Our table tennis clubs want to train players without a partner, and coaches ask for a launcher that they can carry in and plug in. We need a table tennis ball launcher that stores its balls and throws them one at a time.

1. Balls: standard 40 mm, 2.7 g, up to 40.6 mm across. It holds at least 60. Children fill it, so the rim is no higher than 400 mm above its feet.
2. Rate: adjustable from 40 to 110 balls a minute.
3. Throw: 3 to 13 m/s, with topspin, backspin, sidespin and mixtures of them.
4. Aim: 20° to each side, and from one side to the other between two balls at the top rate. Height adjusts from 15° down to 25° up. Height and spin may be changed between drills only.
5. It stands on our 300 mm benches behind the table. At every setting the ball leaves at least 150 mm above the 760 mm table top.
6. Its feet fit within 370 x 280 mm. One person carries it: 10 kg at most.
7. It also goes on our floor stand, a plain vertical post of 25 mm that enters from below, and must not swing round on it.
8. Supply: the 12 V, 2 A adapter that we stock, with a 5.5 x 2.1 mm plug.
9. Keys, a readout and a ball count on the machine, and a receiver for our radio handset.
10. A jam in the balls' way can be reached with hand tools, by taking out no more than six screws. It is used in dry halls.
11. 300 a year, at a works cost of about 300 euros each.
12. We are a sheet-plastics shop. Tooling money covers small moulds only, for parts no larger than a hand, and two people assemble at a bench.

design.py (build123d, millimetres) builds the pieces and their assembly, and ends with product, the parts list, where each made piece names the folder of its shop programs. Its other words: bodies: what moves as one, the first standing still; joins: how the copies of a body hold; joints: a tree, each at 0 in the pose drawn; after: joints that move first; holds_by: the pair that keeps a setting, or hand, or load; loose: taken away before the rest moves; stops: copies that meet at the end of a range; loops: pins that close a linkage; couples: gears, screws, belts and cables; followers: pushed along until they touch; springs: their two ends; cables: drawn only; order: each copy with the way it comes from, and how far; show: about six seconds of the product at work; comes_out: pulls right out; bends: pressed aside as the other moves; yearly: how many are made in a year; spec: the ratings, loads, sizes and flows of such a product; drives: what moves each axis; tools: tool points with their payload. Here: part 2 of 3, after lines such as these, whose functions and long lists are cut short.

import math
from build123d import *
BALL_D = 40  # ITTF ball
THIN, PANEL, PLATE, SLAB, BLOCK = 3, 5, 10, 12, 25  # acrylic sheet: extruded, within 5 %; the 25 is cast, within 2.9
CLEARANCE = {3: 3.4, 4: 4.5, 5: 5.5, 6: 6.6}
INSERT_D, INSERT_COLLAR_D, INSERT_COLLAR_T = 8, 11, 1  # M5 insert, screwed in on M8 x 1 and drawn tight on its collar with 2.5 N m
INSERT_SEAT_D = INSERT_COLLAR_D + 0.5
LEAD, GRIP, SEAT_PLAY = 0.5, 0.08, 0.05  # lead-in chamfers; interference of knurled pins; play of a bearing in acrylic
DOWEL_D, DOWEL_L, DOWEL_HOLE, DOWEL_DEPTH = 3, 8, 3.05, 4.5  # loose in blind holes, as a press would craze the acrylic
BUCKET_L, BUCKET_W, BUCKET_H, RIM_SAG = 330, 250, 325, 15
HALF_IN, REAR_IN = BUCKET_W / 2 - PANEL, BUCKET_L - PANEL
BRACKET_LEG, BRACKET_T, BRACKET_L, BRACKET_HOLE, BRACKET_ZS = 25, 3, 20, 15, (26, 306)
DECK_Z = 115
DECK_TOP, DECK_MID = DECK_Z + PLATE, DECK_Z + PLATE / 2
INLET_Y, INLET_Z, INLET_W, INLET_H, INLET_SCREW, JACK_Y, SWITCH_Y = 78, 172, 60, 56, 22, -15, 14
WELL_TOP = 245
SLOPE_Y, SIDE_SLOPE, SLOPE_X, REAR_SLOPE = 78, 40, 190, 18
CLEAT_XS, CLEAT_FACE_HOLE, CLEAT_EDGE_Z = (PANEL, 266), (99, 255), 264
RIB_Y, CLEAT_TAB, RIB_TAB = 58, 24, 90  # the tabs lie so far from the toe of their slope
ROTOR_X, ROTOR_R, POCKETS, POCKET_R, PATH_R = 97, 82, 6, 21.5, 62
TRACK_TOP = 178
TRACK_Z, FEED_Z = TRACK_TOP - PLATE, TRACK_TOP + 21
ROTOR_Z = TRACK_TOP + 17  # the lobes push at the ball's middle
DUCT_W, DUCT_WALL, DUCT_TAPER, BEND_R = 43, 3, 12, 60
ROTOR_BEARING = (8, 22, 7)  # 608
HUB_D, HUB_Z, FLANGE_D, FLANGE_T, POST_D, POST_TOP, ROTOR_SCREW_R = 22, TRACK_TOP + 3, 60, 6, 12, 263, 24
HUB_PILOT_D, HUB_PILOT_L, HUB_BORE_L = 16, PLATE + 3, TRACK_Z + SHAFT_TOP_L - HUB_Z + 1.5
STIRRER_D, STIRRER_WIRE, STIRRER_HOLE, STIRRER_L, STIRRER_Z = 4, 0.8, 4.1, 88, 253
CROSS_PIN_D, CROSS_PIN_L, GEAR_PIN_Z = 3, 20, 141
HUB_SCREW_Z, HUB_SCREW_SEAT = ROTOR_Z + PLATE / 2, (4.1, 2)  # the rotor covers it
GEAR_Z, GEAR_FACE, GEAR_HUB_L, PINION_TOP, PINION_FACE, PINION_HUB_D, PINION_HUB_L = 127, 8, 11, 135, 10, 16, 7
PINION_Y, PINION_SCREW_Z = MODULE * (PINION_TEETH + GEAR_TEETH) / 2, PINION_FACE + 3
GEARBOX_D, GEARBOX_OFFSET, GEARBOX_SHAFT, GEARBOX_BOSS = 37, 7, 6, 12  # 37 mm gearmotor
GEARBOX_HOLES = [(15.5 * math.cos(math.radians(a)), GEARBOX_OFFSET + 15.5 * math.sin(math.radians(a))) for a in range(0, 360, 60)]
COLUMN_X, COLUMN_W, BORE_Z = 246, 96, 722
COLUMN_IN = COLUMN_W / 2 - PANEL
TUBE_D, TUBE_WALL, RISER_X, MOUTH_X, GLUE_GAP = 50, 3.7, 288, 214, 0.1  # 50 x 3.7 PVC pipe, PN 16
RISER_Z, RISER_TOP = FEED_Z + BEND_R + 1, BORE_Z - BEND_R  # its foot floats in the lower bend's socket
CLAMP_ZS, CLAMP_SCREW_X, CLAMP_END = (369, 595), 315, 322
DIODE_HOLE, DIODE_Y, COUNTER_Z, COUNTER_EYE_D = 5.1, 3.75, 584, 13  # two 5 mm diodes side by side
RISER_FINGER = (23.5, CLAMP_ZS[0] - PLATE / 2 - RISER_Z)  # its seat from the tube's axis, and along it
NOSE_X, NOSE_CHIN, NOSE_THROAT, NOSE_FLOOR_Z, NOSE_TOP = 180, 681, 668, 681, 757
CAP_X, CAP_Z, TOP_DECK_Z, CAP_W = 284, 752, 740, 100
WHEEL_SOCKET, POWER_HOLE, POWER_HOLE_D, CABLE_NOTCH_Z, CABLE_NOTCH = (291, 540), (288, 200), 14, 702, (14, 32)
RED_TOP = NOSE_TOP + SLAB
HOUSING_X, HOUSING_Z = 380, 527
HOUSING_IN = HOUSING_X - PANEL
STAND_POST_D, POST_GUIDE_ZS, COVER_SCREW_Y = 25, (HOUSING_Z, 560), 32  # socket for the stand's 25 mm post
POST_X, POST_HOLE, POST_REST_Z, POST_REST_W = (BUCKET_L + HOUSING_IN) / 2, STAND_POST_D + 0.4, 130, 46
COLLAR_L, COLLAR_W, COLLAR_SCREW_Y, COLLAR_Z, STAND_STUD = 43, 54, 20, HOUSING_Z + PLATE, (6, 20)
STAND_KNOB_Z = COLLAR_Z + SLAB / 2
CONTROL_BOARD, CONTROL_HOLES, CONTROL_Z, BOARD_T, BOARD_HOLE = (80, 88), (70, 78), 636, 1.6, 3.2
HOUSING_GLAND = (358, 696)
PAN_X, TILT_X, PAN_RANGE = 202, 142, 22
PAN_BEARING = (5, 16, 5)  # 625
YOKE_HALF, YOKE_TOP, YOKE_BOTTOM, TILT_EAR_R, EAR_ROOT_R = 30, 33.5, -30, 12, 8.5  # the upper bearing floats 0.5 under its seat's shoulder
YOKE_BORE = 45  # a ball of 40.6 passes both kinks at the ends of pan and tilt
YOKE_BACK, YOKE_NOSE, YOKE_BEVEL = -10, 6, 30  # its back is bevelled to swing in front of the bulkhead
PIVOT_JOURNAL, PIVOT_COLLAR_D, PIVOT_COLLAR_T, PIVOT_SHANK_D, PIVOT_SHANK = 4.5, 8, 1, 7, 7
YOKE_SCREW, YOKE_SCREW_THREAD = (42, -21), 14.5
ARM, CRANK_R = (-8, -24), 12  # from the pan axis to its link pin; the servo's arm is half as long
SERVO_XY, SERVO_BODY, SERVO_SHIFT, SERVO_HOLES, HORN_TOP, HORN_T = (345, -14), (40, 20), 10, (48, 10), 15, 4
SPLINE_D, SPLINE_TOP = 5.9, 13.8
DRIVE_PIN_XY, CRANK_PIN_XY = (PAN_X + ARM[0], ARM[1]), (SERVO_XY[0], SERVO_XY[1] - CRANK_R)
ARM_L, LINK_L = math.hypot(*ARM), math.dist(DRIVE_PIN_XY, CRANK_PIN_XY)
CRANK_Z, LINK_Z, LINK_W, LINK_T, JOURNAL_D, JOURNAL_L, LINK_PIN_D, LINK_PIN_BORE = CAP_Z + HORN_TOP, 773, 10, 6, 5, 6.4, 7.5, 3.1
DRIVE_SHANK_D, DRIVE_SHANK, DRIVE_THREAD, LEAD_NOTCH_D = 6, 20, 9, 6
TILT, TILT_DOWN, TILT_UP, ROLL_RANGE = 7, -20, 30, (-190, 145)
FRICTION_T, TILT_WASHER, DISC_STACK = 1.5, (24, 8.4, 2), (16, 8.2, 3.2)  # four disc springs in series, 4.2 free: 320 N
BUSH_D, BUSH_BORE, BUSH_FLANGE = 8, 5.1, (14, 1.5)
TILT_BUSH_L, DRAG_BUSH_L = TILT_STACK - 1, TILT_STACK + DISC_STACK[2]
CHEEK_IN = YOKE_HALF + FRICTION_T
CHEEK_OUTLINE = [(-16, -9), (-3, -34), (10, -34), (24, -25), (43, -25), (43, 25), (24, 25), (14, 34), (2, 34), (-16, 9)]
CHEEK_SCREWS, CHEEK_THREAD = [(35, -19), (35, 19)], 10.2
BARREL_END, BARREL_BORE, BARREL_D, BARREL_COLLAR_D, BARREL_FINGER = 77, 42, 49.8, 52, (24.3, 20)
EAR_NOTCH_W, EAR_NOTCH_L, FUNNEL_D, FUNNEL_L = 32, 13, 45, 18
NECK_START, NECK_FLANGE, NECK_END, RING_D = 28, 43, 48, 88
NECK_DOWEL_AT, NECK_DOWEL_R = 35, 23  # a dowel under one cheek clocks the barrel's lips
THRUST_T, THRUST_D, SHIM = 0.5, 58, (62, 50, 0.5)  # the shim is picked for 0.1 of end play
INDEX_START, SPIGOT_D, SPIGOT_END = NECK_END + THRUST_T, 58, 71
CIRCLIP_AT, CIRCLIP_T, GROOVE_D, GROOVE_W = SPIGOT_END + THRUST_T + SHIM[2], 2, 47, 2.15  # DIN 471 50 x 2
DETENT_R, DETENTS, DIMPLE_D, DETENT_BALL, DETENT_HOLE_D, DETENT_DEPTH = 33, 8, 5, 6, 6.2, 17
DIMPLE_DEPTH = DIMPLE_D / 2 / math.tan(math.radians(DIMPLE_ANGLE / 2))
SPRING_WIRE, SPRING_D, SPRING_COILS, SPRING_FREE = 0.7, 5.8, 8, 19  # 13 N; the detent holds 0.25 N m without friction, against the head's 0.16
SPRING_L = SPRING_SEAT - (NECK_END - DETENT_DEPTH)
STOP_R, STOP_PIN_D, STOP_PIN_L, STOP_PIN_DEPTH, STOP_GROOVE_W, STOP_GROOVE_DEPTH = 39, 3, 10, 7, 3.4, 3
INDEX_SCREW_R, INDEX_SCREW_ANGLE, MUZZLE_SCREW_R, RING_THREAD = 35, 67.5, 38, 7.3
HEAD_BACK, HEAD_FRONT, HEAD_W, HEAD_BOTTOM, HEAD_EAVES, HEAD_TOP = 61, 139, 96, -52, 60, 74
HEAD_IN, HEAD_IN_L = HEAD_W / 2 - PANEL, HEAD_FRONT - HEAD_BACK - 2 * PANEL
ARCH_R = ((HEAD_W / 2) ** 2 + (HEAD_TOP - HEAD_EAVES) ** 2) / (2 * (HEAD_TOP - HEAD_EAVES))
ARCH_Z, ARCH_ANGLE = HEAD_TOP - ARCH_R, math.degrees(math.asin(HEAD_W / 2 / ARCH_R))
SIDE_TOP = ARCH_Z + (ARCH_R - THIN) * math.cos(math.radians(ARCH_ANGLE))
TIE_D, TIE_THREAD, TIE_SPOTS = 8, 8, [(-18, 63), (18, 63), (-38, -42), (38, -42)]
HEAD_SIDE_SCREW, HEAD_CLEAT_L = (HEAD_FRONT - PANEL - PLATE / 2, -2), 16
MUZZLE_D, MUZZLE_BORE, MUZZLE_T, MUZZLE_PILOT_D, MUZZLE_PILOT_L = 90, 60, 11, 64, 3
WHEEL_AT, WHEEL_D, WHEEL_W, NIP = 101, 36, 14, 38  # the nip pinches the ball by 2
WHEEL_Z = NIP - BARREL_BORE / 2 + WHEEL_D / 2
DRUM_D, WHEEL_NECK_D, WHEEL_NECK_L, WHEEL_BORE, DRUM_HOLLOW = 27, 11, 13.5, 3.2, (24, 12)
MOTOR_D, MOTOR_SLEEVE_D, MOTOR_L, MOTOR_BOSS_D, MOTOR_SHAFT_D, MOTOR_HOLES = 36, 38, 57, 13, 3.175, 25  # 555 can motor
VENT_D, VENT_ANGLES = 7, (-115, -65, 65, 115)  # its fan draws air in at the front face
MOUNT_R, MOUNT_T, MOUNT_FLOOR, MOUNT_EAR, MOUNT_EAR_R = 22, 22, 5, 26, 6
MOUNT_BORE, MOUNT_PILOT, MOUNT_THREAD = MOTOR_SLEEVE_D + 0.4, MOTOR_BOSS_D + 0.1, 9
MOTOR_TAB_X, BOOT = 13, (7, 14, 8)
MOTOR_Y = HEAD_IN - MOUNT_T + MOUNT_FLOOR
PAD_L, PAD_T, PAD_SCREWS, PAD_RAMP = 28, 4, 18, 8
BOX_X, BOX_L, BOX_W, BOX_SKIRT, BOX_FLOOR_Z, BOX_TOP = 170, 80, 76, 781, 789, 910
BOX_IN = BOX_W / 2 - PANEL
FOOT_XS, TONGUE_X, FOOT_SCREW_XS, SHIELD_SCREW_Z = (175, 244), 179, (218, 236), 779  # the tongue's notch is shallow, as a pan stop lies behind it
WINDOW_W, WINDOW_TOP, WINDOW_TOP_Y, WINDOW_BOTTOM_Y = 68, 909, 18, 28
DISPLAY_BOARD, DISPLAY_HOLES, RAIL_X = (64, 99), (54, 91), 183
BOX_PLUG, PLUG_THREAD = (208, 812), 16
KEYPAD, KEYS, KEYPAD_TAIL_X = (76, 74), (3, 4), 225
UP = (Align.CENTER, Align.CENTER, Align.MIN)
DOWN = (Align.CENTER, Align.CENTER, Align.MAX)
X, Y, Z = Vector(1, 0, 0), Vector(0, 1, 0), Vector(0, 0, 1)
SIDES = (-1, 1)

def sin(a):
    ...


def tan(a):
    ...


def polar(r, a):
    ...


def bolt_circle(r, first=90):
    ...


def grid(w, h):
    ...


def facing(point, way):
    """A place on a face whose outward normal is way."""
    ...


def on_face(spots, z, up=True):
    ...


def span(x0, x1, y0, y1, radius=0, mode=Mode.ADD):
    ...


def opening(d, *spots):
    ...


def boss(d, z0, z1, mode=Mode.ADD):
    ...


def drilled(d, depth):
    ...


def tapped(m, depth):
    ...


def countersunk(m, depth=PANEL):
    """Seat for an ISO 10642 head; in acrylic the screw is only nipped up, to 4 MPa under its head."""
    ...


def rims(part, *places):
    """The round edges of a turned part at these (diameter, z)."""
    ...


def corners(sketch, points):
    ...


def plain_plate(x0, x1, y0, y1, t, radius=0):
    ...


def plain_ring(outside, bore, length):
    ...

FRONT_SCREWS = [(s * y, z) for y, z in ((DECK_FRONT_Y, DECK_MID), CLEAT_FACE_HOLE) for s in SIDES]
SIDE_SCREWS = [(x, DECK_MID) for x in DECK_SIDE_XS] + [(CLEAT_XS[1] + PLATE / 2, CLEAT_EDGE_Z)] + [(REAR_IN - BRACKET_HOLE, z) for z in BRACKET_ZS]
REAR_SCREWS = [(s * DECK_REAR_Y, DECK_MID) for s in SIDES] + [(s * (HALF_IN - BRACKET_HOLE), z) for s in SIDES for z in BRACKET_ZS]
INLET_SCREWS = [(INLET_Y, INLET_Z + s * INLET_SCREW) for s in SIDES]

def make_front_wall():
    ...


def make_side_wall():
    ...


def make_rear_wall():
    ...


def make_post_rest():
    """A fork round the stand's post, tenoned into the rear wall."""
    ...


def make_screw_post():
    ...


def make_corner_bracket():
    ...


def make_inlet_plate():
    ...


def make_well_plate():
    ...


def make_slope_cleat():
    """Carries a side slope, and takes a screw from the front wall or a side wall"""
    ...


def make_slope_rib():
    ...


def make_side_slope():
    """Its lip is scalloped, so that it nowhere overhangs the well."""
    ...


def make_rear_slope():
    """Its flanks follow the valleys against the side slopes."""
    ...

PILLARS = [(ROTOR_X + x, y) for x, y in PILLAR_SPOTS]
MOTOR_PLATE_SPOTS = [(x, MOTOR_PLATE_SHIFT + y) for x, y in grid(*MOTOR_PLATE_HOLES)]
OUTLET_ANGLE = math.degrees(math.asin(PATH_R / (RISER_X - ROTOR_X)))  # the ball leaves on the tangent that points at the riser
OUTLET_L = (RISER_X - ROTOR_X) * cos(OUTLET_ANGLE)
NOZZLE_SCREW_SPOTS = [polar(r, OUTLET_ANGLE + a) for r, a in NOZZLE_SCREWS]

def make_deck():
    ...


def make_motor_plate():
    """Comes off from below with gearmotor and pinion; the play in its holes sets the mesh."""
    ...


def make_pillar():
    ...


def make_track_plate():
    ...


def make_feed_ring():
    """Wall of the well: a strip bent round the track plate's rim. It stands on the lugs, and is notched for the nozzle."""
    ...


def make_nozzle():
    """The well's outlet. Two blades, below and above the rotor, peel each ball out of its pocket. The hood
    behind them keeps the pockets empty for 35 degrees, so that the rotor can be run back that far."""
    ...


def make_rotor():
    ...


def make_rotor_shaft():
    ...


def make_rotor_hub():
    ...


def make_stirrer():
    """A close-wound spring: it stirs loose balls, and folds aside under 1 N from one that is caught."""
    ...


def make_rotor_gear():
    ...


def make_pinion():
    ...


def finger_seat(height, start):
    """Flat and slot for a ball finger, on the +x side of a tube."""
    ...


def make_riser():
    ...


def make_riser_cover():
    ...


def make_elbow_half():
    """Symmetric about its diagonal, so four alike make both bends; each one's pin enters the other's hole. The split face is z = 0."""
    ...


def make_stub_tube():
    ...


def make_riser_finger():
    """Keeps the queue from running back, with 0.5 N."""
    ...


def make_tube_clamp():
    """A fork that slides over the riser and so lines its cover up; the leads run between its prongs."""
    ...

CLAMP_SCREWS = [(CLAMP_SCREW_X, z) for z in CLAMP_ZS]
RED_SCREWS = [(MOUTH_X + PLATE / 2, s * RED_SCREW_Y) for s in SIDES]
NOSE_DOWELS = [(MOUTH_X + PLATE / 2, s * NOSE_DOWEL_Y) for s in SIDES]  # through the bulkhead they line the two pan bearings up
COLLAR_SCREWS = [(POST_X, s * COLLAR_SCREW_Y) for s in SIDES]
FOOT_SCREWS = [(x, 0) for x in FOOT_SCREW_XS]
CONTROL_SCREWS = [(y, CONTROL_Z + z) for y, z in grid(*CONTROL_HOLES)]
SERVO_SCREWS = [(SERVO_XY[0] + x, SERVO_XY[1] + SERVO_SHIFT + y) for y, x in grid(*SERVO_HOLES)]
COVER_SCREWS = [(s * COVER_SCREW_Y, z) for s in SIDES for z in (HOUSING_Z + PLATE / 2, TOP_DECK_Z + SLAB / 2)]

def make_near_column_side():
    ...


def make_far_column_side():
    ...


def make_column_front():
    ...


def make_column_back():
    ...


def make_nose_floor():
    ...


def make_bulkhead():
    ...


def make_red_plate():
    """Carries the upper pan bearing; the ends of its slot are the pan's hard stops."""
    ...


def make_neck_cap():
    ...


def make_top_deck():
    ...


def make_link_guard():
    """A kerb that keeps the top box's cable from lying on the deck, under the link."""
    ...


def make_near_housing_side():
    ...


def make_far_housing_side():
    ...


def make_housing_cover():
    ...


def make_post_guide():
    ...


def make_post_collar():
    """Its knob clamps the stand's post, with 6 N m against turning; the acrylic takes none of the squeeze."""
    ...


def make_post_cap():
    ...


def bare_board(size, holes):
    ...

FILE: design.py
def make_control_board():
    return bare_board(CONTROL_BOARD, CONTROL_HOLES)


def make_display_board():
    return bare_board(DISPLAY_BOARD, DISPLAY_HOLES)


# ---------------------------------------------------------------- pan

YOKE_L, YOKE_PIN = PAN_X - TILT_X, (-ARM[0], -ARM[1])
PIVOTS = [((0, 0, YOKE_BOTTOM), -Z), ((0, 0, YOKE_TOP), Z)]
YOKE_SHOULDER = YOKE_BACK + (YOKE_HALF - YOKE_NOSE) * tan(YOKE_BEVEL)


def yoke_profile():
    """The barrel's lips meet its two front faces at the ends of the tilt."""
    upper, lower = (YOKE_L - BARREL_COLLAR_D / 2 * sin(a) for a in (TILT_UP, -TILT_DOWN))
    with BuildSketch(Plane.XZ, mode=Mode.PRIVATE) as profile:
        Polygon((YOKE_BACK, YOKE_BOTTOM), (lower, YOKE_BOTTOM), (lower, 0), (upper, 0), (upper, YOKE_TOP), (YOKE_BACK, YOKE_TOP), align=None)
        span(upper, YOKE_L, -TILT_EAR_R, TILT_EAR_R)
        with Locations((YOKE_L, 0)):
            Circle(TILT_EAR_R)
        fillet(corners(profile, [(upper, TILT_EAR_R), (lower, -TILT_EAR_R)]), EAR_ROOT_R)
    return profile.sketch


def make_yoke():
    """Gimbal between pan and tilt, x forward."""
    with BuildPart() as yoke:
        extrude(yoke_profile(), YOKE_HALF, both=True)
        with BuildSketch():
            for s in SIDES:
                Polygon(*[(YOKE_BACK, s * YOKE_NOSE), (YOKE_SHOULDER, s * YOKE_HALF), (YOKE_BACK, s * YOKE_HALF)][::s], align=None)
        extrude(amount=YOKE_TOP, both=True, mode=Mode.SUBTRACT)
        with Locations(facing((YOKE_L + TILT_EAR_R, 0, 0), X)):
            drilled(YOKE_BORE, YOKE_L + TILT_EAR_R - YOKE_BACK)
        with Locations(*[facing(at, way) for at, way in PIVOTS]):
            drilled(PIVOT_SHANK_D, YOKE_TOP)
        with Locations(*[facing((YOKE_L, s * YOKE_HALF, 0), s * Y) for s in SIDES]):
            drilled(INSERT_D, YOKE_HALF)
            drilled(INSERT_SEAT_D, INSERT_COLLAR_T)
        with on_face([YOKE_PIN], YOKE_TOP):
            drilled(DRIVE_SHANK_D, DRIVE_SHANK + 1)
        with on_face([YOKE_SCREW], YOKE_TOP):
            tapped(4, YOKE_SCREW_THREAD)
    return yoke.part


def make_pivot_pin():
    """Its shank is knurled."""
    shank, top = PIVOT_SHANK_D + GRIP, PIVOT_COLLAR_T + PIVOT_JOURNAL
    with BuildPart() as pin:
        boss(shank, -PIVOT_SHANK, 0)
        boss(PIVOT_COLLAR_D, 0, PIVOT_COLLAR_T)
        boss(PAN_BEARING[0], PIVOT_COLLAR_T, top)
        chamfer(rims(pin, (shank, -PIVOT_SHANK), (PAN_BEARING[0], top)), LEAD)
    return pin.part


def make_link():
    with BuildPart() as link:
        with BuildSketch():
            with Locations((LINK_L / 2, 0)):
                SlotCenterToCenter(LINK_L, LINK_W)
        extrude(amount=LINK_T)
        with on_face([(0, 0), (LINK_L, 0)], LINK_T):
            drilled(JOURNAL_D, LINK_T)
    return link.part


def link_journal(height):
    boss(LINK_PIN_D, 0, height)
    boss(JOURNAL_D - 0.06, height, height + JOURNAL_L)
    return JOURNAL_D - 0.06, height + JOURNAL_L


def make_drive_pin():
    """Its knurled shank stands deep in the yoke: 7 MPa on the acetal with the servo stalled."""
    shank = DRIVE_SHANK_D + GRIP
    with BuildPart() as pin:
        journal, top = link_journal(LINK_Z - BORE_Z - YOKE_TOP)
        boss(shank, -DRIVE_SHANK, 0)
        chamfer(rims(pin, (journal, top), (shank, -DRIVE_SHANK)), 0.3)
        with Locations((0, 0, top)):
            tapped(3, DRIVE_THREAD)
    return pin.part


def make_crank_pin():
    """A shouldered sleeve that a screw clamps down on the servo's horn."""
    with BuildPart() as pin:
        journal, top = link_journal(LINK_Z - CRANK_Z)
        chamfer(rims(pin, (journal, top)), 0.3)
        boss(LINK_PIN_BORE, 0, top, Mode.SUBTRACT)
    return pin.part


# ---------------------------------------------------------------- tilt and roll


def make_cheek():
    with BuildPart() as cheek:
        with BuildSketch() as outline:
            Polygon(*CHEEK_OUTLINE, align=None)
            fillet([v for v in outline.vertices() if v.X < NECK_FLANGE - 1], 6)
        extrude(amount=PANEL)
        with on_face([(0, 0)], PANEL):
            drilled(BUSH_D, PANEL)
        with on_face(CHEEK_SCREWS, PANEL):
            drilled(CLEARANCE[4], PANEL)
    return cheek.part


def make_friction_washer():
    return plain_ring(2 * TILT_EAR_R, INSERT_COLLAR_D + 1, FRICTION_T)


def make_tilt_bush():
    """The near cheek's journal; it is short of the washer's face, so that the knob squeezes the cheek."""
    with BuildPart() as bush:
        boss(BUSH_D - 0.06, 0, TILT_BUSH_L)
        chamfer(rims(bush, (BUSH_D - 0.06, 0)), 0.3)
        boss(BUSH_BORE, 0, TILT_BUSH_L, Mode.SUBTRACT)
    return bush.part


def make_drag_bush():
    """The far cheek's journal. The tilt screw is locked on it, and its flange holds the disc springs at their length:
    they drag with 1.7 N m against the head's 0.75, so that it stays when the knob is undone."""
    flange, thick = BUSH_FLANGE
    with BuildPart() as bush:
        boss(BUSH_D - 0.06, 0, DRAG_BUSH_L)
        boss(flange, DRAG_BUSH_L, DRAG_BUSH_L + thick)
        chamfer(rims(bush, (BUSH_D - 0.06, 0)), 0.3)
        boss(BUSH_BORE, 0, DRAG_BUSH_L + thick, Mode.SUBTRACT)
    return bush.part


def make_barrel():
    """Two lips reach back past the yoke's ears to the tilt axis, and carry the ball round the kink."""
    with BuildPart() as barrel:
        boss(BARREL_COLLAR_D, 0, NECK_START)
        boss(BARREL_D, NECK_START, BARREL_END)
        boss(BARREL_BORE, 0, BARREL_END, Mode.SUBTRACT)
        Cone(FUNNEL_D / 2, BARREL_BORE / 2, FUNNEL_L, align=UP, mode=Mode.SUBTRACT)
        chamfer(rims(barrel, (BARREL_D, BARREL_END)), LEAD)
        Box(2 * BARREL_COLLAR_D, EAR_NOTCH_W, EAR_NOTCH_L, align=UP, mode=Mode.SUBTRACT)
        with BuildSketch(Plane.XY.offset(CIRCLIP_AT + CIRCLIP_T - GROOVE_W)):
            Circle(BARREL_D)
            opening(GROOVE_D)
        extrude(amount=GROOVE_W, mode=Mode.SUBTRACT)
        finger_seat(*BARREL_FINGER)
        with Locations(facing((-BARREL_D / 2, 0, NECK_DOWEL_AT), -X)):
            drilled(DOWEL_HOLE, BARREL_D / 2 - NECK_DOWEL_R)
    return barrel.part


def make_neck_block():
    with BuildPart() as block:
        boss(RING_D, NECK_START, NECK_END)
        boss(TUBE_D, NECK_START, NECK_END, Mode.SUBTRACT)
        chamfer(rims(block, (TUBE_D, NECK_START), (RING_D, NECK_END)), LEAD)
        with BuildSketch(Plane.XY.offset(NECK_START)):
            span(CHEEK_IN, RING_D, -RING_D, RING_D)
            span(-RING_D, -CHEEK_IN, -RING_D, RING_D)
        extrude(amount=NECK_FLANGE - NECK_START, mode=Mode.SUBTRACT)
        with Locations(*[facing((s * CHEEK_IN, y, z), s * X) for s in SIDES for z, y in CHEEK_SCREWS]):
            tapped(4, CHEEK_THREAD)
        with Locations(facing((CHEEK_IN, 0, NECK_DOWEL_AT), X)):
            drilled(DOWEL_HOLE, CHEEK_IN)
        with on_face([(0, DETENT_R)], NECK_END):
            drilled(DETENT_HOLE_D, DETENT_DEPTH)
        with on_face([(0, -STOP_R)], NECK_END):
            drilled(STOP_PIN_D, STOP_PIN_DEPTH)
    return block.part


STOP_SLACK = math.degrees((STOP_GROOVE_W - STOP_PIN_D) / 2 / STOP_R)
STOP_GROOVE = (-90 - ROLL_RANGE[1] + STOP_SLACK, ROLL_RANGE[1] - ROLL_RANGE[0] - 2 * STOP_SLACK)  # first angle, and sweep
DIMPLES = [polar(DETENT_R, 360 * k / DETENTS) for k in range(DETENTS)]
INDEX_SCREWS, MUZZLE_SCREWS = bolt_circle(INDEX_SCREW_R, INDEX_SCREW_ANGLE), bolt_circle(MUZZLE_SCREW_R)


def make_index_ring():
    """The head's bearing on the barrel, with the dimples for the spin settings."""
    with BuildPart() as ring:
        boss(RING_D, INDEX_START, HEAD_BACK)
        boss(SPIGOT_D, HEAD_BACK, SPIGOT_END)
        boss(TUBE_D, INDEX_START, SPIGOT_END, Mode.SUBTRACT)
        chamfer(rims(ring, (TUBE_D, INDEX_START), (SPIGOT_D, SPIGOT_END), (RING_D, INDEX_START)), LEAD)
        with on_face(DIMPLES, INDEX_START, up=False):
            Cone(0, DIMPLE_D / 2, DIMPLE_DEPTH, align=DOWN, mode=Mode.SUBTRACT)
        with BuildSketch(Plane.XY.offset(INDEX_START)):
            with BuildLine(mode=Mode.PRIVATE):
                groove = CenterArc((0, 0), STOP_R, *STOP_GROOVE)
            SlotArc(groove, STOP_GROOVE_W)
        extrude(amount=STOP_GROOVE_DEPTH, dir=Z, mode=Mode.SUBTRACT)
        with on_face(INDEX_SCREWS, HEAD_BACK):
            tapped(3, RING_THREAD)
    return ring.part


def make_thrust_washer():
    return plain_ring(THRUST_D, TUBE_D + 0.3, THRUST_T)


def make_detent_spring():
    return plain_ring(SPRING_D, SPRING_D - 2 * SPRING_WIRE, SPRING_L)


# ---------------------------------------------------------------- head

MOUNT_SCREWS = [(WHEEL_AT + s * MOUNT_EAR, WHEEL_Z) for s in SIDES]
VENTS = [polar(MOTOR_HOLES / 2, a) for a in VENT_ANGLES]
PAD_SCREW_SPOTS = [(WHEEL_AT + s * PAD_SCREWS / 2, 0) for s in SIDES]
PAD_Z, HEAD_FLOOR = -BARREL_BORE / 2 - PAD_T, HEAD_BOTTOM + PANEL


def make_head_front():
    half = HEAD_W / 2
    with BuildPart() as plate:
        with BuildSketch() as outline:
            with BuildLine():
                Polyline((-half, HEAD_EAVES), (-half, HEAD_BOTTOM), (half, HEAD_BOTTOM), (half, HEAD_EAVES))
                ThreePointArc((half, HEAD_EAVES), (0, HEAD_TOP), (-half, HEAD_EAVES))
            make_face()
            fillet(outline.vertices(), 2)
            opening(MUZZLE_PILOT_D + 0.2)
        extrude(amount=PANEL)
        with on_face(TIE_SPOTS, PANEL):
            countersunk(3)
        with on_face(MUZZLE_SCREWS, PANEL):
            drilled(CLEARANCE[3], PANEL)
    return plate.part


def make_head_back():
    half, spring = HEAD_W / 2, (ARCH_R - THIN) * sin(ARCH_ANGLE)
    with BuildPart() as plate:
        with BuildSketch():
            with BuildLine():
                Polyline((-spring, SIDE_TOP), (-half, SIDE_TOP), (-half, HEAD_BOTTOM), (half, HEAD_BOTTOM), (half, SIDE_TOP), (spring, SIDE_TOP))
                ThreePointArc((spring, SIDE_TOP), (0, HEAD_TOP - THIN), (-spring, SIDE_TOP))
            make_face()
            opening(SPIGOT_D + 0.2)
        extrude(amount=PANEL)
        with on_face(TIE_SPOTS + INDEX_SCREWS, PANEL):
            drilled(CLEARANCE[3], PANEL)
    return plate.part


def head_side(motor):
    with BuildPart() as side:
        with BuildSketch():
            span(HEAD_BACK + PANEL, HEAD_FRONT - PANEL, HEAD_BOTTOM, SIDE_TOP)
            if motor:
                opening(MOTOR_SLEEVE_D + 0.6, (WHEEL_AT, WHEEL_Z))
        extrude(amount=PANEL)
        with on_face([HEAD_SIDE_SCREW] + MOUNT_SCREWS * motor, PANEL):
            drilled(CLEARANCE[3], PANEL)
    return side.part


def make_near_head_side():
    return head_side(motor=True)


def make_far_head_side():
    return head_side(motor=False)


def make_head_cleat():
    """Cemented behind the front plate, it takes the screw of a side."""
    with BuildPart() as cleat:
        with BuildSketch():
            Rectangle(PLATE, HEAD_CLEAT_L)
        extrude(amount=PLATE)
        with on_face([(0, 0)], PLATE):
            drilled(3, PLATE)
    return cleat.part


def make_head_floor():
    with BuildPart() as floor:
        with BuildSketch():
            span(HEAD_BACK + PANEL, HEAD_FRONT - PANEL, -HEAD_IN, HEAD_IN)
        extrude(amount=PANEL)
        with on_face(PAD_SCREW_SPOTS, PANEL):
            drilled(CLEARANCE[3], PANEL)
    return floor.part


def make_head_cover():
    with BuildPart() as cover:
        with BuildSketch():
            Circle(ARCH_R)
            opening(2 * (ARCH_R - THIN))
            Polygon((0, 0), polar(2 * ARCH_R, 90 - ARCH_ANGLE), polar(2 * ARCH_R, 90 + ARCH_ANGLE), align=None, mode=Mode.INTERSECT)
        extrude(amount=HEAD_IN_L + PANEL)
    return cover.part


def make_tie_rod():
    with BuildPart() as rod:
        boss(TIE_D, 0, HEAD_IN_L)
        chamfer(rod.edges().filter_by(GeomType.CIRCLE), LEAD)
        with Locations(facing((0, 0, 0), -Z), Pos(0, 0, HEAD_IN_L)):
            tapped(3, TIE_THREAD)
    return rod.part


def make_muzzle_ring():
    with BuildPart() as ring:
        boss(MUZZLE_D, 0, MUZZLE_T)
        boss(MUZZLE_PILOT_D, -MUZZLE_PILOT_L, 0)
        boss(MUZZLE_BORE, -MUZZLE_PILOT_L, MUZZLE_T, Mode.SUBTRACT)
        fillet(rims(ring, (MUZZLE_D, MUZZLE_T), (MUZZLE_BORE, MUZZLE_T)), 4)
        chamfer(rims(ring, (MUZZLE_PILOT_D, -MUZZLE_PILOT_L)), LEAD)
        with on_face(MUZZLE_SCREWS, 0, up=False):
            tapped(3, RING_THREAD)
    return ring.part


def make_motor_mount():
    with BuildPart() as mount:
        with BuildSketch() as outline:
            Circle(MOUNT_R)
            SlotCenterToCenter(2 * MOUNT_EAR, 2 * MOUNT_EAR_R)
            fillet([v for v in outline.vertices() if abs(math.hypot(v.X, v.Y) - MOUNT_R) < 0.01 and abs(v.Y) > 1], 5)
        extrude(amount=MOUNT_T)
        with Locations((0, 0, MOUNT_T)):
            drilled(MOUNT_BORE, MOUNT_T - MOUNT_FLOOR)
            drilled(MOUNT_PILOT, MOUNT_T)
        with on_face([(s * MOTOR_HOLES / 2, 0) for s in SIDES], MOUNT_FLOOR):
            drilled(CLEARANCE[3], MOUNT_FLOOR)
        with on_face(VENTS, MOUNT_FLOOR):
            drilled(VENT_D, MOUNT_FLOOR)
        with on_face([(s * MOUNT_EAR, 0) for s in SIDES], MOUNT_T):
            tapped(3, MOUNT_THREAD)
    return mount.part


WHEEL_NECK_END = WHEEL_W / 2 + WHEEL_NECK_L
WHEEL_SET_SCREW = WHEEL_NECK_END - WHEEL_NECK_L / 2


def make_wheel_hub():
    """A light cup close to the motor's bush: on the bare shaft between two bushes it whirls at 21000 rpm, and it runs at 16000."""
    with BuildPart() as hub:
        boss(DRUM_D, -WHEEL_W / 2, WHEEL_W / 2)
        boss(WHEEL_NECK_D, WHEEL_W / 2, WHEEL_NECK_END)
        chamfer(rims(hub, (WHEEL_NECK_D, WHEEL_NECK_END)), LEAD)
        boss(WHEEL_BORE, -WHEEL_W / 2, WHEEL_NECK_END, Mode.SUBTRACT)
        with on_face([(0, 0)], -WHEEL_W / 2, up=False):
            drilled(*DRUM_HOLLOW)
        with Locations(facing((WHEEL_NECK_D / 2, 0, WHEEL_SET_SCREW), X)):
            drilled(3, WHEEL_NECK_D / 2)
    return hub.part


def make_tyre():
    """Vulcanised onto the hub's drum, which centres it in the mould."""
    with BuildPart() as tyre:
        boss(WHEEL_D, -WHEEL_W / 2, WHEEL_W / 2)
        boss(DRUM_D, -WHEEL_W / 2, WHEEL_W / 2, Mode.SUBTRACT)
        fillet(rims(tyre, (WHEEL_D, -WHEEL_W / 2)), 1)
    return tyre.part


def make_pad_block():
    """A ramp leads the ball from the barrel onto the pad, and takes the pad's thrust."""
    back, front, lip = -PAD_L / 2 - PAD_RAMP, PAD_L / 2, -BARREL_BORE / 2
    with BuildPart() as block:
        with BuildSketch():
            Polygon((back, HEAD_FLOOR), (front, HEAD_FLOOR), (front, PAD_Z), (-front, PAD_Z), (-front, lip - 0.3), (back, lip - 1.5), align=None)
        extrude(amount=BLOCK)
        with Locations(*[facing((s * PAD_SCREWS / 2, HEAD_FLOOR, BLOCK / 2), -Y) for s in SIDES]):
            tapped(3, 8)
    return block.part


def make_pad():
    return plain_plate(-PAD_L / 2, PAD_L / 2, -BLOCK / 2, BLOCK / 2, PAD_T, 1)


# ---------------------------------------------------------------- top box

BOX_REAR_IN = BOX_X + BOX_L - PANEL
WINDOW_SCREWS = [(s * y, z) for y, z in ((WINDOW_BOTTOM_Y, BOX_FLOOR_Z + PLATE / 2), (WINDOW_TOP_Y, BOX_TOP - PLATE / 2)) for s in SIDES]


def make_box_foot():
    with BuildPart() as foot:
        with BuildSketch():
            span(*FOOT_XS, RED_TOP, BOX_FLOOR_Z)
            span(FOOT_XS[0], TONGUE_X - 0.2, NOSE_TOP, RED_TOP)
        extrude(amount=BLOCK)
        with Locations(*[facing((x, BOX_FLOOR_Z, BLOCK / 2), Y) for x in FOOT_SCREW_XS]):
            drilled(CLEARANCE[4], BOX_FLOOR_Z - RED_TOP)
        with Locations(facing((FOOT_XS[0], SHIELD_SCREW_Z, BLOCK / 2), -X)):
            tapped(3, 9)  # for the front shield, an accessory
    return foot.part


def make_box_floor():
    with BuildPart() as floor:
        with BuildSketch():
            span(BOX_X, BOX_REAR_IN, -BOX_IN, BOX_IN)
        extrude(amount=PLATE)
        with on_face(FOOT_SCREWS, PLATE):
            drilled(CLEARANCE[4], PLATE)
        with Locations(*[facing((BOX_X, s * WINDOW_BOTTOM_Y, PLATE / 2), -X) for s in SIDES]):
            tapped(3, 8)
    return floor.part


def make_box_lid():
    with BuildPart() as lid:
        with BuildSketch():
            span(BOX_X, BOX_REAR_IN, -BOX_IN, BOX_IN)
            with Locations((KEYPAD_TAIL_X, 0)):
                SlotOverall(30, PLATE, rotation=90, mode=Mode.SUBTRACT)  # for the keypad's tail
        extrude(amount=PLATE)
        with Locations(*[facing((BOX_X, s * WINDOW_TOP_Y, PLATE / 2), -X) for s in SIDES]):
            tapped(3, 8)
    return lid.part


def box_side(near):
    with BuildPart() as side:
        with BuildSketch():
            span(BOX_X, BOX_X + BOX_L, BOX_SKIRT, BOX_TOP, 1)
            if near:
                opening(PLUG_THREAD + 0.2, BOX_PLUG)
        extrude(amount=PANEL)
    return side.part


def make_near_box_side():
    return box_side(near=True)


def make_far_box_side():
    return box_side(near=False)


def make_box_back():
    return plain_plate(-BOX_IN, BOX_IN, BOX_SKIRT, BOX_TOP, PANEL)


def make_board_rail():
    with BuildPart() as rail:
        with BuildSketch():
            Rectangle(2 * BOX_IN, PLATE)
        extrude(amount=PLATE)
        with on_face([(s * DISPLAY_HOLES[0] / 2, 0) for s in SIDES], PLATE):
            drilled(3, PLATE)
    return rail.part


def make_window():
    with BuildPart() as window:
        with BuildSketch():
            span(-WINDOW_W / 2, WINDOW_W / 2, BOX_FLOOR_Z, WINDOW_TOP, 2)
            opening(CLEARANCE[3], *WINDOW_SCREWS)
        extrude(amount=THIN)
    return window.part


# ---------------------------------------------------------------- bought parts


def hexagon(across, z0, z1, mode=Mode.ADD):
    with BuildSketch(Plane.XY.offset(z0), mode=Mode.PRIVATE) as section:
        RegularPolygon(across / 2, 6, major_radius=False)
    extrude(section.sketch, z1 - z0, mode=mode)

def countersunk_screw(m, length):
    with BuildPart() as screw:
        boss(m, -length, 0)
        Cone(m / 2, 1.12 * m, 0.62 * m, align=DOWN)
        hexagon({3: 2, 4: 2.5}[m], -0.4 * m, 0, Mode.SUBTRACT)
    return screw.part


def cap_screw(m, length):
    head, key = {3: (5.5, 2.5), 4: (7, 3), 6: (10, 5)}[m]
    with BuildPart() as screw:
        boss(m, -length, 0)
        boss(head, 0, m)
        chamfer(rims(screw, (head, m)), m / 10)
        hexagon(key, 0.45 * m, m, Mode.SUBTRACT)
    return screw.part


def button_screw(m, length):
    head, high = 1.9 * m, 0.55 * m
    with BuildPart() as screw:
        with BuildSketch(Plane.XZ):
            with BuildLine():
                Polyline((0.4 * m, high), (0, high), (0, -length), (m / 2, -length), (m / 2, 0), (head / 2, 0), (head / 2, 0.15 * high))
                RadiusArc((head / 2, 0.15 * high), (0.4 * m, high), -m)
            make_face()
        revolve(axis=Axis.Z)
        hexagon({3: 2, 4: 2.5, 5: 3}[m], 0.4 * high, high, Mode.SUBTRACT)
    return screw.part


def set_screw(m, length):
    with BuildPart() as screw:
        boss(m, -length, 0)
        chamfer(rims(screw, (m, -length)), 0.12 * m)
        hexagon(m / 2, -m / 2, 0, Mode.SUBTRACT)
    return screw.part


def hex_nut(m, across, high):
    with BuildPart() as nut:
        hexagon(across, 0, high)
        boss(m, 0, high, Mode.SUBTRACT)
    return nut.part


def lock_nut(m):
    across, high, overall = {3: (5.5, 2.4, 4), 4: (7, 3.2, 5)}[m]
    with BuildPart() as nut:
        hexagon(across, 0, high)
        with Locations((0, 0, high)):
            Cone(0.47 * across, 0.4 * across, overall - high, align=UP)
        boss(m, 0, overall, Mode.SUBTRACT)
    return nut.part


def spring_pin(d, length):
    with BuildPart() as pin:
        boss(d, 0, length)
        chamfer(pin.edges().filter_by(GeomType.CIRCLE), d / 10)
        boss(0.6 * d, 0, length, Mode.SUBTRACT)
        Box(d, d / 10, length, align=(Align.MIN, Align.CENTER, Align.MIN), mode=Mode.SUBTRACT)
    return pin.part


def dowel():
    with BuildPart() as pin:
        boss(DOWEL_D, 0, DOWEL_L)
        chamfer(pin.edges().filter_by(GeomType.CIRCLE), DOWEL_D / 10)
    return pin.part


def tapping_screw():
    with BuildPart() as screw:
        boss(3.5, -16.2, 0)
        with Locations((0, 0, -16.2)):
            Cone(0.35, 1.75, 2.8, align=DOWN)
        boss(6.6, 0, 2.9)
        chamfer(rims(screw, (6.6, 2.9)), 1.1)
    return screw.part


def insert(m, length):
    with BuildPart() as bush:
        boss(INSERT_D, -length, 0)
        boss(INSERT_COLLAR_D, -INSERT_COLLAR_T, 0)
        boss(m, -length, 0, Mode.SUBTRACT)
    return bush.part


def bearing_rings(bore, outside, width):
    race = bore + 0.32 * (outside - bore)
    return plain_ring(race, bore, width), plain_ring(outside, race + 0.2, width)


def make_circlip():
    with BuildPart() as clip:
        with BuildSketch():
            with Locations((0, -1)):
                Circle(GROOVE_D / 2 + 4)
            span(-7, 7, GROOVE_D / 2 - 2, GROOVE_D / 2 + 6.5, 2)
            opening(GROOVE_D)
            span(-1.5, 1.5, 0, GROOVE_D, mode=Mode.SUBTRACT)
            opening(2.5, *[(s * 4.2, GROOVE_D / 2 + 3.5) for s in SIDES])
        extrude(amount=CIRCLIP_T)
    return clip.part


def make_detent_ball():
    with BuildPart() as ball:
        Sphere(DETENT_BALL / 2)
    return ball.part


def make_ball():
    with BuildPart() as ball:
        Sphere(BALL_D / 2)
        Sphere(BALL_D / 2 - 0.5, mode=Mode.SUBTRACT)
    return ball.part


def star_knob(m, length):
    with BuildPart() as knob:
        boss(m, -length, 0)
        boss(15, 0, 9)
        with BuildSketch(Plane.XY.offset(9)) as lobes:
            Circle(17)
            with PolarLocations(20, 7):
                Circle(5, mode=Mode.SUBTRACT)
            fillet(lobes.vertices(), 2)
        extrude(amount=12)
        fillet(knob.faces().sort_by(Axis.Z)[-1].edges(), 1.5)
    return knob.part


def make_feed_motor():
    with BuildPart() as motor:
        with Locations((0, GEARBOX_OFFSET)):
            boss(GEARBOX_D, -27, 0)
            boss(33, -58, -27)
            boss(10, -60, -58)
        with Locations(*[(s * 11, GEARBOX_OFFSET, -58) for s in SIDES]):
            Box(0.5, 3, 5, align=DOWN)
        boss(GEARBOX_BOSS, 0, 6)
        boss(GEARBOX_SHAFT, -10, 6, Mode.SUBTRACT)
        with on_face(GEARBOX_HOLES, 0):
            drilled(3, 6)
    return motor.part


def make_feed_motor_shaft():
    with BuildPart() as shaft:
        boss(GEARBOX_SHAFT - 0.03, -10, 21)
        with Locations((0, GEARBOX_SHAFT - 0.5, 9)):
            Box(GEARBOX_SHAFT, GEARBOX_SHAFT, 12, align=UP, mode=Mode.SUBTRACT)
    return shaft.part


def motor_tabs(mode=Mode.ADD):
    with Locations(*[(MOTOR_TAB_X, s * 5, MOTOR_L - 1) for s in SIDES]):
        Box(4, 0.5, 7, align=UP, mode=mode)


def make_motor_boot():
    """Shrunk over both tabs and the cable's sheath, so that the solder doesn't flex."""
    with BuildPart() as boot:
        with Locations((MOTOR_TAB_X, 0, MOTOR_L)):
            Box(*BOOT, align=UP)
        fillet(boot.edges().filter_by(lambda e: e.center().Z > MOTOR_L), 1.5)
        motor_tabs(Mode.SUBTRACT)
    return boot.part


def make_wheel_motor():
    with BuildPart() as motor:
        boss(MOTOR_D, 0, MOTOR_L)
        boss(MOTOR_SLEEVE_D, 8, 41)
        boss(MOTOR_BOSS_D, -4.5, MOTOR_L + 4)
        fillet(rims(motor, (MOTOR_D, 0), (MOTOR_D, MOTOR_L), (MOTOR_BOSS_D, MOTOR_L + 4)), 1)
        with BuildSketch(Plane.XY.offset(MOTOR_L)):
            Circle(MOTOR_D / 2 - 2)
            opening(MOTOR_BOSS_D + 6)
        extrude(amount=-0.8, mode=Mode.SUBTRACT)
        for s in SIDES:
            with BuildSketch(Plane.YZ.offset(s * (MOTOR_D / 2 - 4))):
                with Locations((0, 46)):
                    RectangleRounded(15, 5, 1.5)
            extrude(amount=s * 5, mode=Mode.SUBTRACT)
        motor_tabs()
        boss(MOTOR_SHAFT_D + 0.05, -4.5, MOTOR_L + 4, Mode.SUBTRACT)
        with on_face([(s * MOTOR_HOLES / 2, 0) for s in SIDES], 0, up=False):
            drilled(3, 5)
        with on_face(VENTS, 0, up=False):
            drilled(VENT_D - 1, 3)
    return motor.part


MOTOR_FLAT = 1.3


def make_wheel_motor_shaft():
    with BuildPart() as shaft:
        boss(MOTOR_SHAFT_D, -24, MOTOR_L + 5)
        with Locations((-MOTOR_FLAT - 1, 0, -24)):
            Box(2, MOTOR_SHAFT_D, 16, align=UP, mode=Mode.SUBTRACT)
    return shaft.part


def make_servo():
    with BuildPart() as servo:
        with BuildSketch(Plane.XY.offset(-27)):
            with Locations((0, SERVO_SHIFT)):
                RectangleRounded(SERVO_BODY[1], SERVO_BODY[0], 1.5)
        extrude(amount=36)
        with BuildSketch():
            with Locations((0, SERVO_SHIFT)):
                RectangleRounded(SERVO_BODY[1] - 1, SERVO_HOLES[0] + 7, 1.5)
            opening(4.2, *[(x, SERVO_SHIFT + y) for y, x in grid(*SERVO_HOLES)])
        extrude(amount=2.5)
        with Locations(facing((0, SERVO_SHIFT + SERVO_BODY[0] / 2, -24), Y)):
            boss(4.4, 0, 1.8)
        boss(14, 9, 10.5)
        boss(6, 4, 10.5, Mode.SUBTRACT)
    return servo.part


def make_servo_shaft():
    with BuildPart() as shaft:
        boss(SPLINE_D, 4, SPLINE_TOP)
        with Locations((0, 0, SPLINE_TOP)):
            drilled(3, 8)
    return shaft.part


def make_servo_horn():
    with BuildPart() as horn:
        with BuildSketch(Plane.XY.offset(HORN_TOP)):
            Circle(6)
            with Locations((CRANK_R / 2, 0)):
                SlotCenterToCenter(CRANK_R, 8)
        extrude(amount=-HORN_T)
        boss(SPLINE_D, 0, SPLINE_TOP, Mode.SUBTRACT)
        boss(3.2, 0, HORN_TOP, Mode.SUBTRACT)
        with on_face([(CRANK_R, 0)], HORN_TOP):
            drilled(3, HORN_T)
    return horn.part


def make_socket():
    with BuildPart() as socket:
        boss(PLUG_THREAD, -9, 8)
        boss(19, 0, 2)
        boss(10, -13, -9)
    return socket.part


def make_plug():
    with BuildPart() as plug:
        boss(19, 2, 11)
        with Locations((0, 0, 11)):
            Cone(8, 6.5, 16, align=UP)
        boss(9, 27, 34)
        chamfer(rims(plug, (19, 11), (9, 34)), 1)
        boss(PLUG_THREAD, 2, 8.5, Mode.SUBTRACT)
    return plug.part


def make_gland():
    with BuildPart() as gland:
        boss(12, -8, 7)
        hexagon(15, 0, 3.5)
        boss(16.7, 5.5, 22)
        chamfer(rims(gland, (16.7, 22)), 4.8, 2.3)
        boss(5, -8, 22, Mode.SUBTRACT)
    return gland.part


def make_switch():
    with BuildPart() as switch:
        Box(19, 12.7, 11, align=DOWN)
        Box(21, 15, 2, align=UP)
        with BuildSketch(Plane.XZ):
            Polygon((-8.3, 2), (8.3, 2), (8.3, 5), (0, 3), (-8.3, 3), align=None)
        extrude(amount=5, both=True)
        with Locations(*[(s * 3.5, 0, -11) for s in SIDES]):
            Box(0.8, 4.8, 6, align=DOWN)
    return switch.part


def make_jack():
    with BuildPart() as jack:
        boss(10, 0, 2)
        boss(8, -8, 0)
        boss(6.5, -13, -8)
        boss(5.6, -7, 2, Mode.SUBTRACT)
        boss(2, -7, 1)
    return jack.part


def make_diode():
    with BuildPart() as diode:
        boss(5, 1, 8.6)
        fillet(rims(diode, (5, 8.6)), 2.4)
        boss(5.8, 0, 1)
        with Locations(*[(s * 1.27, 0) for s in SIDES]):
            Box(0.5, 0.5, 4, align=DOWN)
    return diode.part


def make_keypad():
    cell = [size / count for size, count in zip(KEYPAD, KEYS)]
    with BuildPart() as keypad:
        with BuildSketch():
            RectangleRounded(*KEYPAD, 2)
        extrude(amount=0.8)
        with BuildSketch(Plane.XY.offset(0.8)):
            with GridLocations(cell[0] - 0.5, cell[1] - 0.5, *KEYS):
                RectangleRounded(cell[0] - 4, cell[1] - 4, 2)
        extrude(amount=0.7)
    return keypad.part


# ---------------------------------------------------------------- places


def across(x):
    """A plate square to x, from x on; its own x and y are y and z."""
    return Plane.YZ.offset(x).location


def along(y):
    """A plate square to y, from y toward -y; its own x and y are x and z."""
    return Plane.XZ.offset(-y).location


def level(z):
    return Pos(0, 0, z)


def frame(origin, x_dir, z_dir):
    return Plane(origin=origin, x_dir=x_dir, z_dir=z_dir).location


def finger_place(height, start):
    return frame((height, 0, start), Z, X)


PAN = Pos(PAN_X, 0, BORE_Z) * Rot(0, 0, 180)
NECK = Pos(TILT_X, 0, BORE_Z) * Rot(0, TILT, 0) * Rot(0, 0, 180)  # x along the shot, y toward the motor
BORE = NECK * across(0)
BARREL = BORE * Rot(0, 0, 180)
WHEEL = NECK * frame((WHEEL_AT, 0, WHEEL_Z), X, Y)
MOTOR = WHEEL * Pos(0, 0, MOTOR_Y) * Rot(0, 0, 180)
GEARMOTOR = Pos(ROTOR_X, PINION_Y, DECK_Z - PANEL)
NOZZLE = Pos(ROTOR_X, 0, TRACK_TOP) * Rot(0, 0, OUTLET_ANGLE)
BENDS = [NOZZLE * frame((OUTLET_L - BEND_R, -PATH_R, FEED_Z + BEND_R - TRACK_TOP), X, Y), along(0) * Pos(RISER_X - BEND_R, RISER_TOP)]
RISER = Pos(RISER_X, 0, RISER_Z) * Rot(0, 0, 180)
SIDE_SLOPES = [Pos(0, s * SLOPE_Y, WELL_TOP) * Rot(90 - s * (90 - SIDE_SLOPE), 0, 0) * level(-PANEL * (s < 0)) for s in SIDES]
SOCKET = facing((BOX_PLUG[0], -BOX_W / 2, BOX_PLUG[1]), -Y)
COLUMN_SOCKET = facing((WHEEL_SOCKET[0], COLUMN_W / 2, WHEEL_SOCKET[1]), Y)
GLAND = facing((HOUSING_GLAND[0], -COLUMN_W / 2, HOUSING_GLAND[1]), -Y)
TILT_FAR, TILT_NEAR = (NECK * facing((0, s * YOKE_HALF, 0), s * Y) for s in SIDES)
STAND_KNOB = facing((POST_X + STAND_POST_D / 2 + STAND_STUD[1], 0, STAND_KNOB_Z), X)
JACK = facing((BUCKET_L + THIN, INLET_Y + JACK_Y, INLET_Z), X)
DIODES = [frame((BUCKET_L + 1, s * DIODE_Y, COUNTER_Z), Z, -X) for s in SIDES]
BOARD_X = BUCKET_L + PLATE
# Each pan bearing is shut in between its pin's collar and its seat's shoulder; the lower one carries the weight
PAN_BEARING_ZS = (NOSE_FLOOR_Z + PLATE - PAN_BEARING[2], BORE_Z + YOKE_TOP + PIVOT_COLLAR_T)
ROTOR_BEARING_ZS = (DECK_TOP - ROTOR_BEARING[2], TRACK_Z)

if __name__ == "__main__":
    flat_m3x12, flat_m4x16 = countersunk_screw(3, 12), countersunk_screw(4, 16)
    button_m3x8, button_m3x10, button_m3x12, button_m3x16 = (button_screw(3, length) for length in (8, 10, 12, 16))
    button_m4x14, button_m4x16, button_m4x20 = (button_screw(4, length) for length in (14, 16, 20))
    cap_m3x12, cap_m4x16, cap_m4x40 = (cap_screw(*size) for size in ((3, 12), (4, 16), (4, 40)))
    nut_m4, washer_m3, tilt_washer, pin_3x8, screw_3_5x19 = lock_nut(4), plain_ring(7, 3.2, 0.5), plain_ring(*TILT_WASHER), dowel(), tapping_screw()
    side_wall, pivot_pin, insert_m5, screw_post = make_side_wall(), make_pivot_pin(), insert(5, 7), make_screw_post()
    rotor_inner, rotor_outer = bearing_rings(*ROTOR_BEARING)
    pan_inner, pan_outer = bearing_rings(*PAN_BEARING)
    bracket, cleat, rib, side_slope, pillar = make_corner_bracket(), make_slope_cleat(), make_slope_rib(), make_side_slope(), make_pillar()
    elbow_half, clamp, guide, diode, head_cleat = make_elbow_half(), make_tube_clamp(), make_post_guide(), make_diode(), make_head_cleat()
    cheek, friction, thrust, tie, rail = make_cheek(), make_friction_washer(), make_thrust_washer(), make_tie_rod(), make_board_rail()
    socket, socket_nut, plug = make_socket(), hex_nut(PLUG_THREAD, 19, 3), make_plug()

    assembly = Compound(children=[
        level(DECK_Z) * make_deck(),  # Deck-1
        across(0) * make_front_wall(),  # Front wall-1
        *[along(y) * side_wall for y in (-HALF_IN, BUCKET_W / 2)],  # Side wall
        across(REAR_IN) * make_rear_wall(),  # Rear wall-1
        level(POST_REST_Z) * make_post_rest(),  # Post rest-1
        *[facing((x, y, z), X) * screw_post for x, spots in ((REAR_IN - PLATE, INLET_SCREWS), (BUCKET_L, CONTROL_SCREWS)) for y, z in spots],  # Screw post
        *[frame((REAR_IN, s * HALF_IN, z), -X, s * Z) * bracket for s in SIDES for z in BRACKET_ZS],  # Corner bracket
        *[facing((0, y, z), -X) * flat_m4x16 for y, z in FRONT_SCREWS],  # Front screw
        *[facing((x, s * BUCKET_W / 2, z), s * Y) * button_m4x16 for s in SIDES for x, z in SIDE_SCREWS[:3]],  # Side screw
        *[facing((x, s * BUCKET_W / 2, z), s * Y) * button_m4x14 for s in SIDES for x, z in SIDE_SCREWS[3:]],  # Side bracket screw
        *[facing((BUCKET_L, y, z), X) * button_m4x16 for y, z in REAR_SCREWS[:2]],  # Rear screw
        *[facing((BUCKET_L, y, z), X) * button_m4x14 for y, z in REAR_SCREWS[2:]],  # Rear bracket screw
        *[facing((REAR_IN - BRACKET_T, y, z), -X) * nut_m4 for y, z in REAR_SCREWS[2:]],  # Rear nut
        *[facing((x, s * (HALF_IN - BRACKET_T), z), -s * Y) * nut_m4 for s in SIDES for x, z in SIDE_SCREWS[3:]],  # Side nut
        across(BUCKET_L) * Pos(INLET_Y, INLET_Z) * make_inlet_plate(),  # Inlet plate-1
        *[facing((BUCKET_L + THIN, y, z), X) * button_m3x16 for y, z in INLET_SCREWS],  # Inlet screw
        frame((BUCKET_L + THIN, INLET_Y + SWITCH_Y, INLET_Z), Z, X) * make_switch(),  # Main switch-1
        JACK * make_jack(),  # Supply jack-1
        JACK * level(-THIN - 4) * hex_nut(8, 13, 4),  # Jack nut-1

        level(WELL_TOP - PANEL) * make_well_plate(),  # Well plate-1
        *[frame((x + PLATE * (s < 0), s * SLOPE_Y, WELL_TOP), s * Y, s * X) * cleat for s in SIDES for x in CLEAT_XS],  # Slope cleat
        *[along(s * RIB_Y + PANEL / 2) * Pos(SLOPE_X, WELL_TOP) * rib for s in SIDES],  # Slope rib
        *[place * side_slope for place in SIDE_SLOPES],  # Side slope
        Pos(SLOPE_X, 0, WELL_TOP) * Rot(0, -REAR_SLOPE, 0) * make_rear_slope(),  # Rear slope-1

        GEARMOTOR * make_feed_motor(),  # Feed motor-1
        GEARMOTOR * make_feed_motor_shaft(),  # Feed motor shaft-1
        GEARMOTOR * make_motor_plate(),  # Motor plate-1
        *[GEARMOTOR * Pos(x, y, PANEL) * button_m3x8 for x, y in GEARBOX_HOLES],  # Gearbox screw
        *[GEARMOTOR * facing((x, y, 0), -Z) * button_m4x14 for x, y in MOTOR_PLATE_SPOTS],  # Motor plate screw
        frame((ROTOR_X, PINION_Y, PINION_TOP), Y, -Z) * make_pinion(),  # Pinion-1
        facing((ROTOR_X, PINION_Y + GEARBOX_SHAFT / 2 - 0.5 + 5, PINION_TOP - PINION_SCREW_Z), Y) * set_screw(3, 5),  # Pinion screw-1
        *[Pos(ROTOR_X, 0, z) * rotor_outer for z in ROTOR_BEARING_ZS],  # Rotor bearing
        *[Pos(ROTOR_X, 0, z) * rotor_inner for z in ROTOR_BEARING_ZS],  # Rotor bearing inner
        Pos(ROTOR_X, 0, DECK_TOP) * make_rotor_shaft(),  # Rotor shaft-1
        Pos(ROTOR_X, 0, GEAR_Z) * make_rotor_gear(),  # Rotor gear-1
        facing((ROTOR_X, -CROSS_PIN_L / 2, GEAR_PIN_Z), Y) * spring_pin(CROSS_PIN_D, CROSS_PIN_L),  # Cross pin-1
        *[Pos(x, y, DECK_TOP) * pillar for x, y in PILLARS],  # Pillar
        *[facing((x, y, DECK_Z), -Z) * button_m4x20 for x, y in PILLARS],  # Pillar screw
        Pos(ROTOR_X, 0, TRACK_Z) * make_track_plate(),  # Track plate-1
        *[Pos(x, y, TRACK_TOP) * button_m4x20 for x, y in PILLARS],  # Track screw
        NOZZLE * make_nozzle(),  # Nozzle-1
        *[facing((ROTOR_X + x, y, TRACK_Z), -Z) * screw_3_5x19 for x, y in NOZZLE_SCREW_SPOTS],  # Nozzle screw
        Pos(ROTOR_X, 0, TRACK_TOP) * make_feed_ring(),  # Feed ring-1
        Pos(ROTOR_X, 0, HUB_Z) * make_rotor_hub(),  # Rotor hub-1
        facing((ROTOR_X, 0.3 - HUB_PILOT_D / 2, HUB_SCREW_Z), -Y) * set_screw(4, 6),  # Hub screw-1
        Pos(ROTOR_X, 0, ROTOR_Z) * make_rotor(),  # Rotor-1
        *[Pos(ROTOR_X + s * ROTOR_SCREW_R, 0, ROTOR_Z + PLATE) * cap_m4x16 for s in SIDES],  # Rotor screw
        facing((ROTOR_X - STIRRER_L / 2, 0, STIRRER_Z), X) * make_stirrer(),  # Stirrer-1
        Pos(ROTOR_X, 0, STIRRER_Z + STIRRER_D / 2 + 10) * cap_screw(6, 10),  # Stirrer screw-1

        RISER * make_riser(),  # Riser-1
        RISER * make_riser_cover(),  # Riser cover-1
        *[bend * side * elbow_half for bend in BENDS for side in (level(0), frame((0, 0, 0), Y, -Z))],  # Elbow half
        facing((MOUTH_X, 0, BORE_Z), X) * make_stub_tube(),  # Stub tube-1
        RISER * finger_place(*RISER_FINGER) * make_riser_finger(),  # Riser finger-1
        *[level(z - PLATE / 2) * clamp for z in CLAMP_ZS],  # Tube clamp
        DIODES[0] * diode,  # Counter lamp-1
        DIODES[1] * diode,  # Counter sensor-1

        along(-COLUMN_IN) * make_near_column_side(),  # Near column side-1
        along(COLUMN_W / 2) * make_far_column_side(),  # Far column side-1
        across(COLUMN_X) * make_column_front(),  # Column front-1
        across(REAR_IN) * make_column_back(),  # Column back-1
        *[facing((x, s * COLUMN_W / 2, z), s * Y) * button_m4x16 for s in SIDES for x, z in CLAMP_SCREWS],  # Column screw
        COLUMN_SOCKET * socket,  # Wheel socket-1
        COLUMN_SOCKET * plug,  # Wheel plug-1
        GLAND * make_gland(),  # Gland-1
        GLAND * level(-PANEL - 3) * hex_nut(12, 15, 3),  # Gland nut-1
        level(NOSE_FLOOR_Z) * make_nose_floor(),  # Nose floor-1
        across(MOUTH_X) * make_bulkhead(),  # Bulkhead-1
        *[Pos(x, y, z - DOWEL_DEPTH) * pin_3x8 for z in (NOSE_FLOOR_Z + PLATE, NOSE_TOP) for x, y in NOSE_DOWELS],  # Nose dowel
        level(NOSE_TOP) * make_red_plate(),  # Red plate-1
        *[Pos(x, y, RED_TOP) * button_m4x20 for x, y in RED_SCREWS],  # Red plate screw
        level(CAP_Z) * make_neck_cap(),  # Neck cap-1
        level(TOP_DECK_Z) * make_top_deck(),  # Top deck-1
        level(CAP_Z) * make_link_guard(),  # Link guard-1

        along(-COLUMN_IN) * make_near_housing_side(),  # Near housing side-1
        along(COLUMN_W / 2) * make_far_housing_side(),  # Far housing side-1
        *[level(z) * guide for z in POST_GUIDE_ZS],  # Post guide
        level(COLLAR_Z) * make_post_collar(),  # Post collar-1
        *[facing((x, y, HOUSING_Z), -Z) * button_m4x20 for x, y in COLLAR_SCREWS],  # Collar screw
        STAND_KNOB * star_knob(*STAND_STUD),  # Stand knob-1
        level(POST_GUIDE_ZS[1] + PLATE) * make_post_cap(),  # Post cap-1
        across(HOUSING_IN) * make_housing_cover(),  # Housing cover-1
        *[facing((HOUSING_X, y, z), X) * button_m3x12 for y, z in COVER_SCREWS],  # Cover screw
        across(BOARD_X) * Pos(0, CONTROL_Z) * make_control_board(),  # Control board-1
        *[facing((BOARD_X + BOARD_T, y, z), X) * button_m3x8 for y, z in CONTROL_SCREWS],  # Control board screw

        Pos(*SERVO_XY, CAP_Z) * make_servo(),  # Pan servo-1
        *[Pos(x, y, CAP_Z + 2.5) * button_m3x10 for x, y in SERVO_SCREWS],  # Servo screw
        Pos(*SERVO_XY, CAP_Z) * make_servo_shaft(),  # Servo shaft-1
        Pos(*SERVO_XY, CAP_Z) * Rot(0, 0, -90) * make_servo_horn(),  # Servo horn-1
        Pos(*SERVO_XY, CRANK_Z) * button_m3x8,  # Horn screw-1
        Pos(*CRANK_PIN_XY, CRANK_Z) * make_crank_pin(),  # Crank pin-1
        Pos(*DRIVE_PIN_XY, BORE_Z + YOKE_TOP) * make_drive_pin(),  # Drive pin-1
        frame((*DRIVE_PIN_XY, LINK_Z), Vector(CRANK_PIN_XY) - DRIVE_PIN_XY, Z) * make_link(),  # Link-1
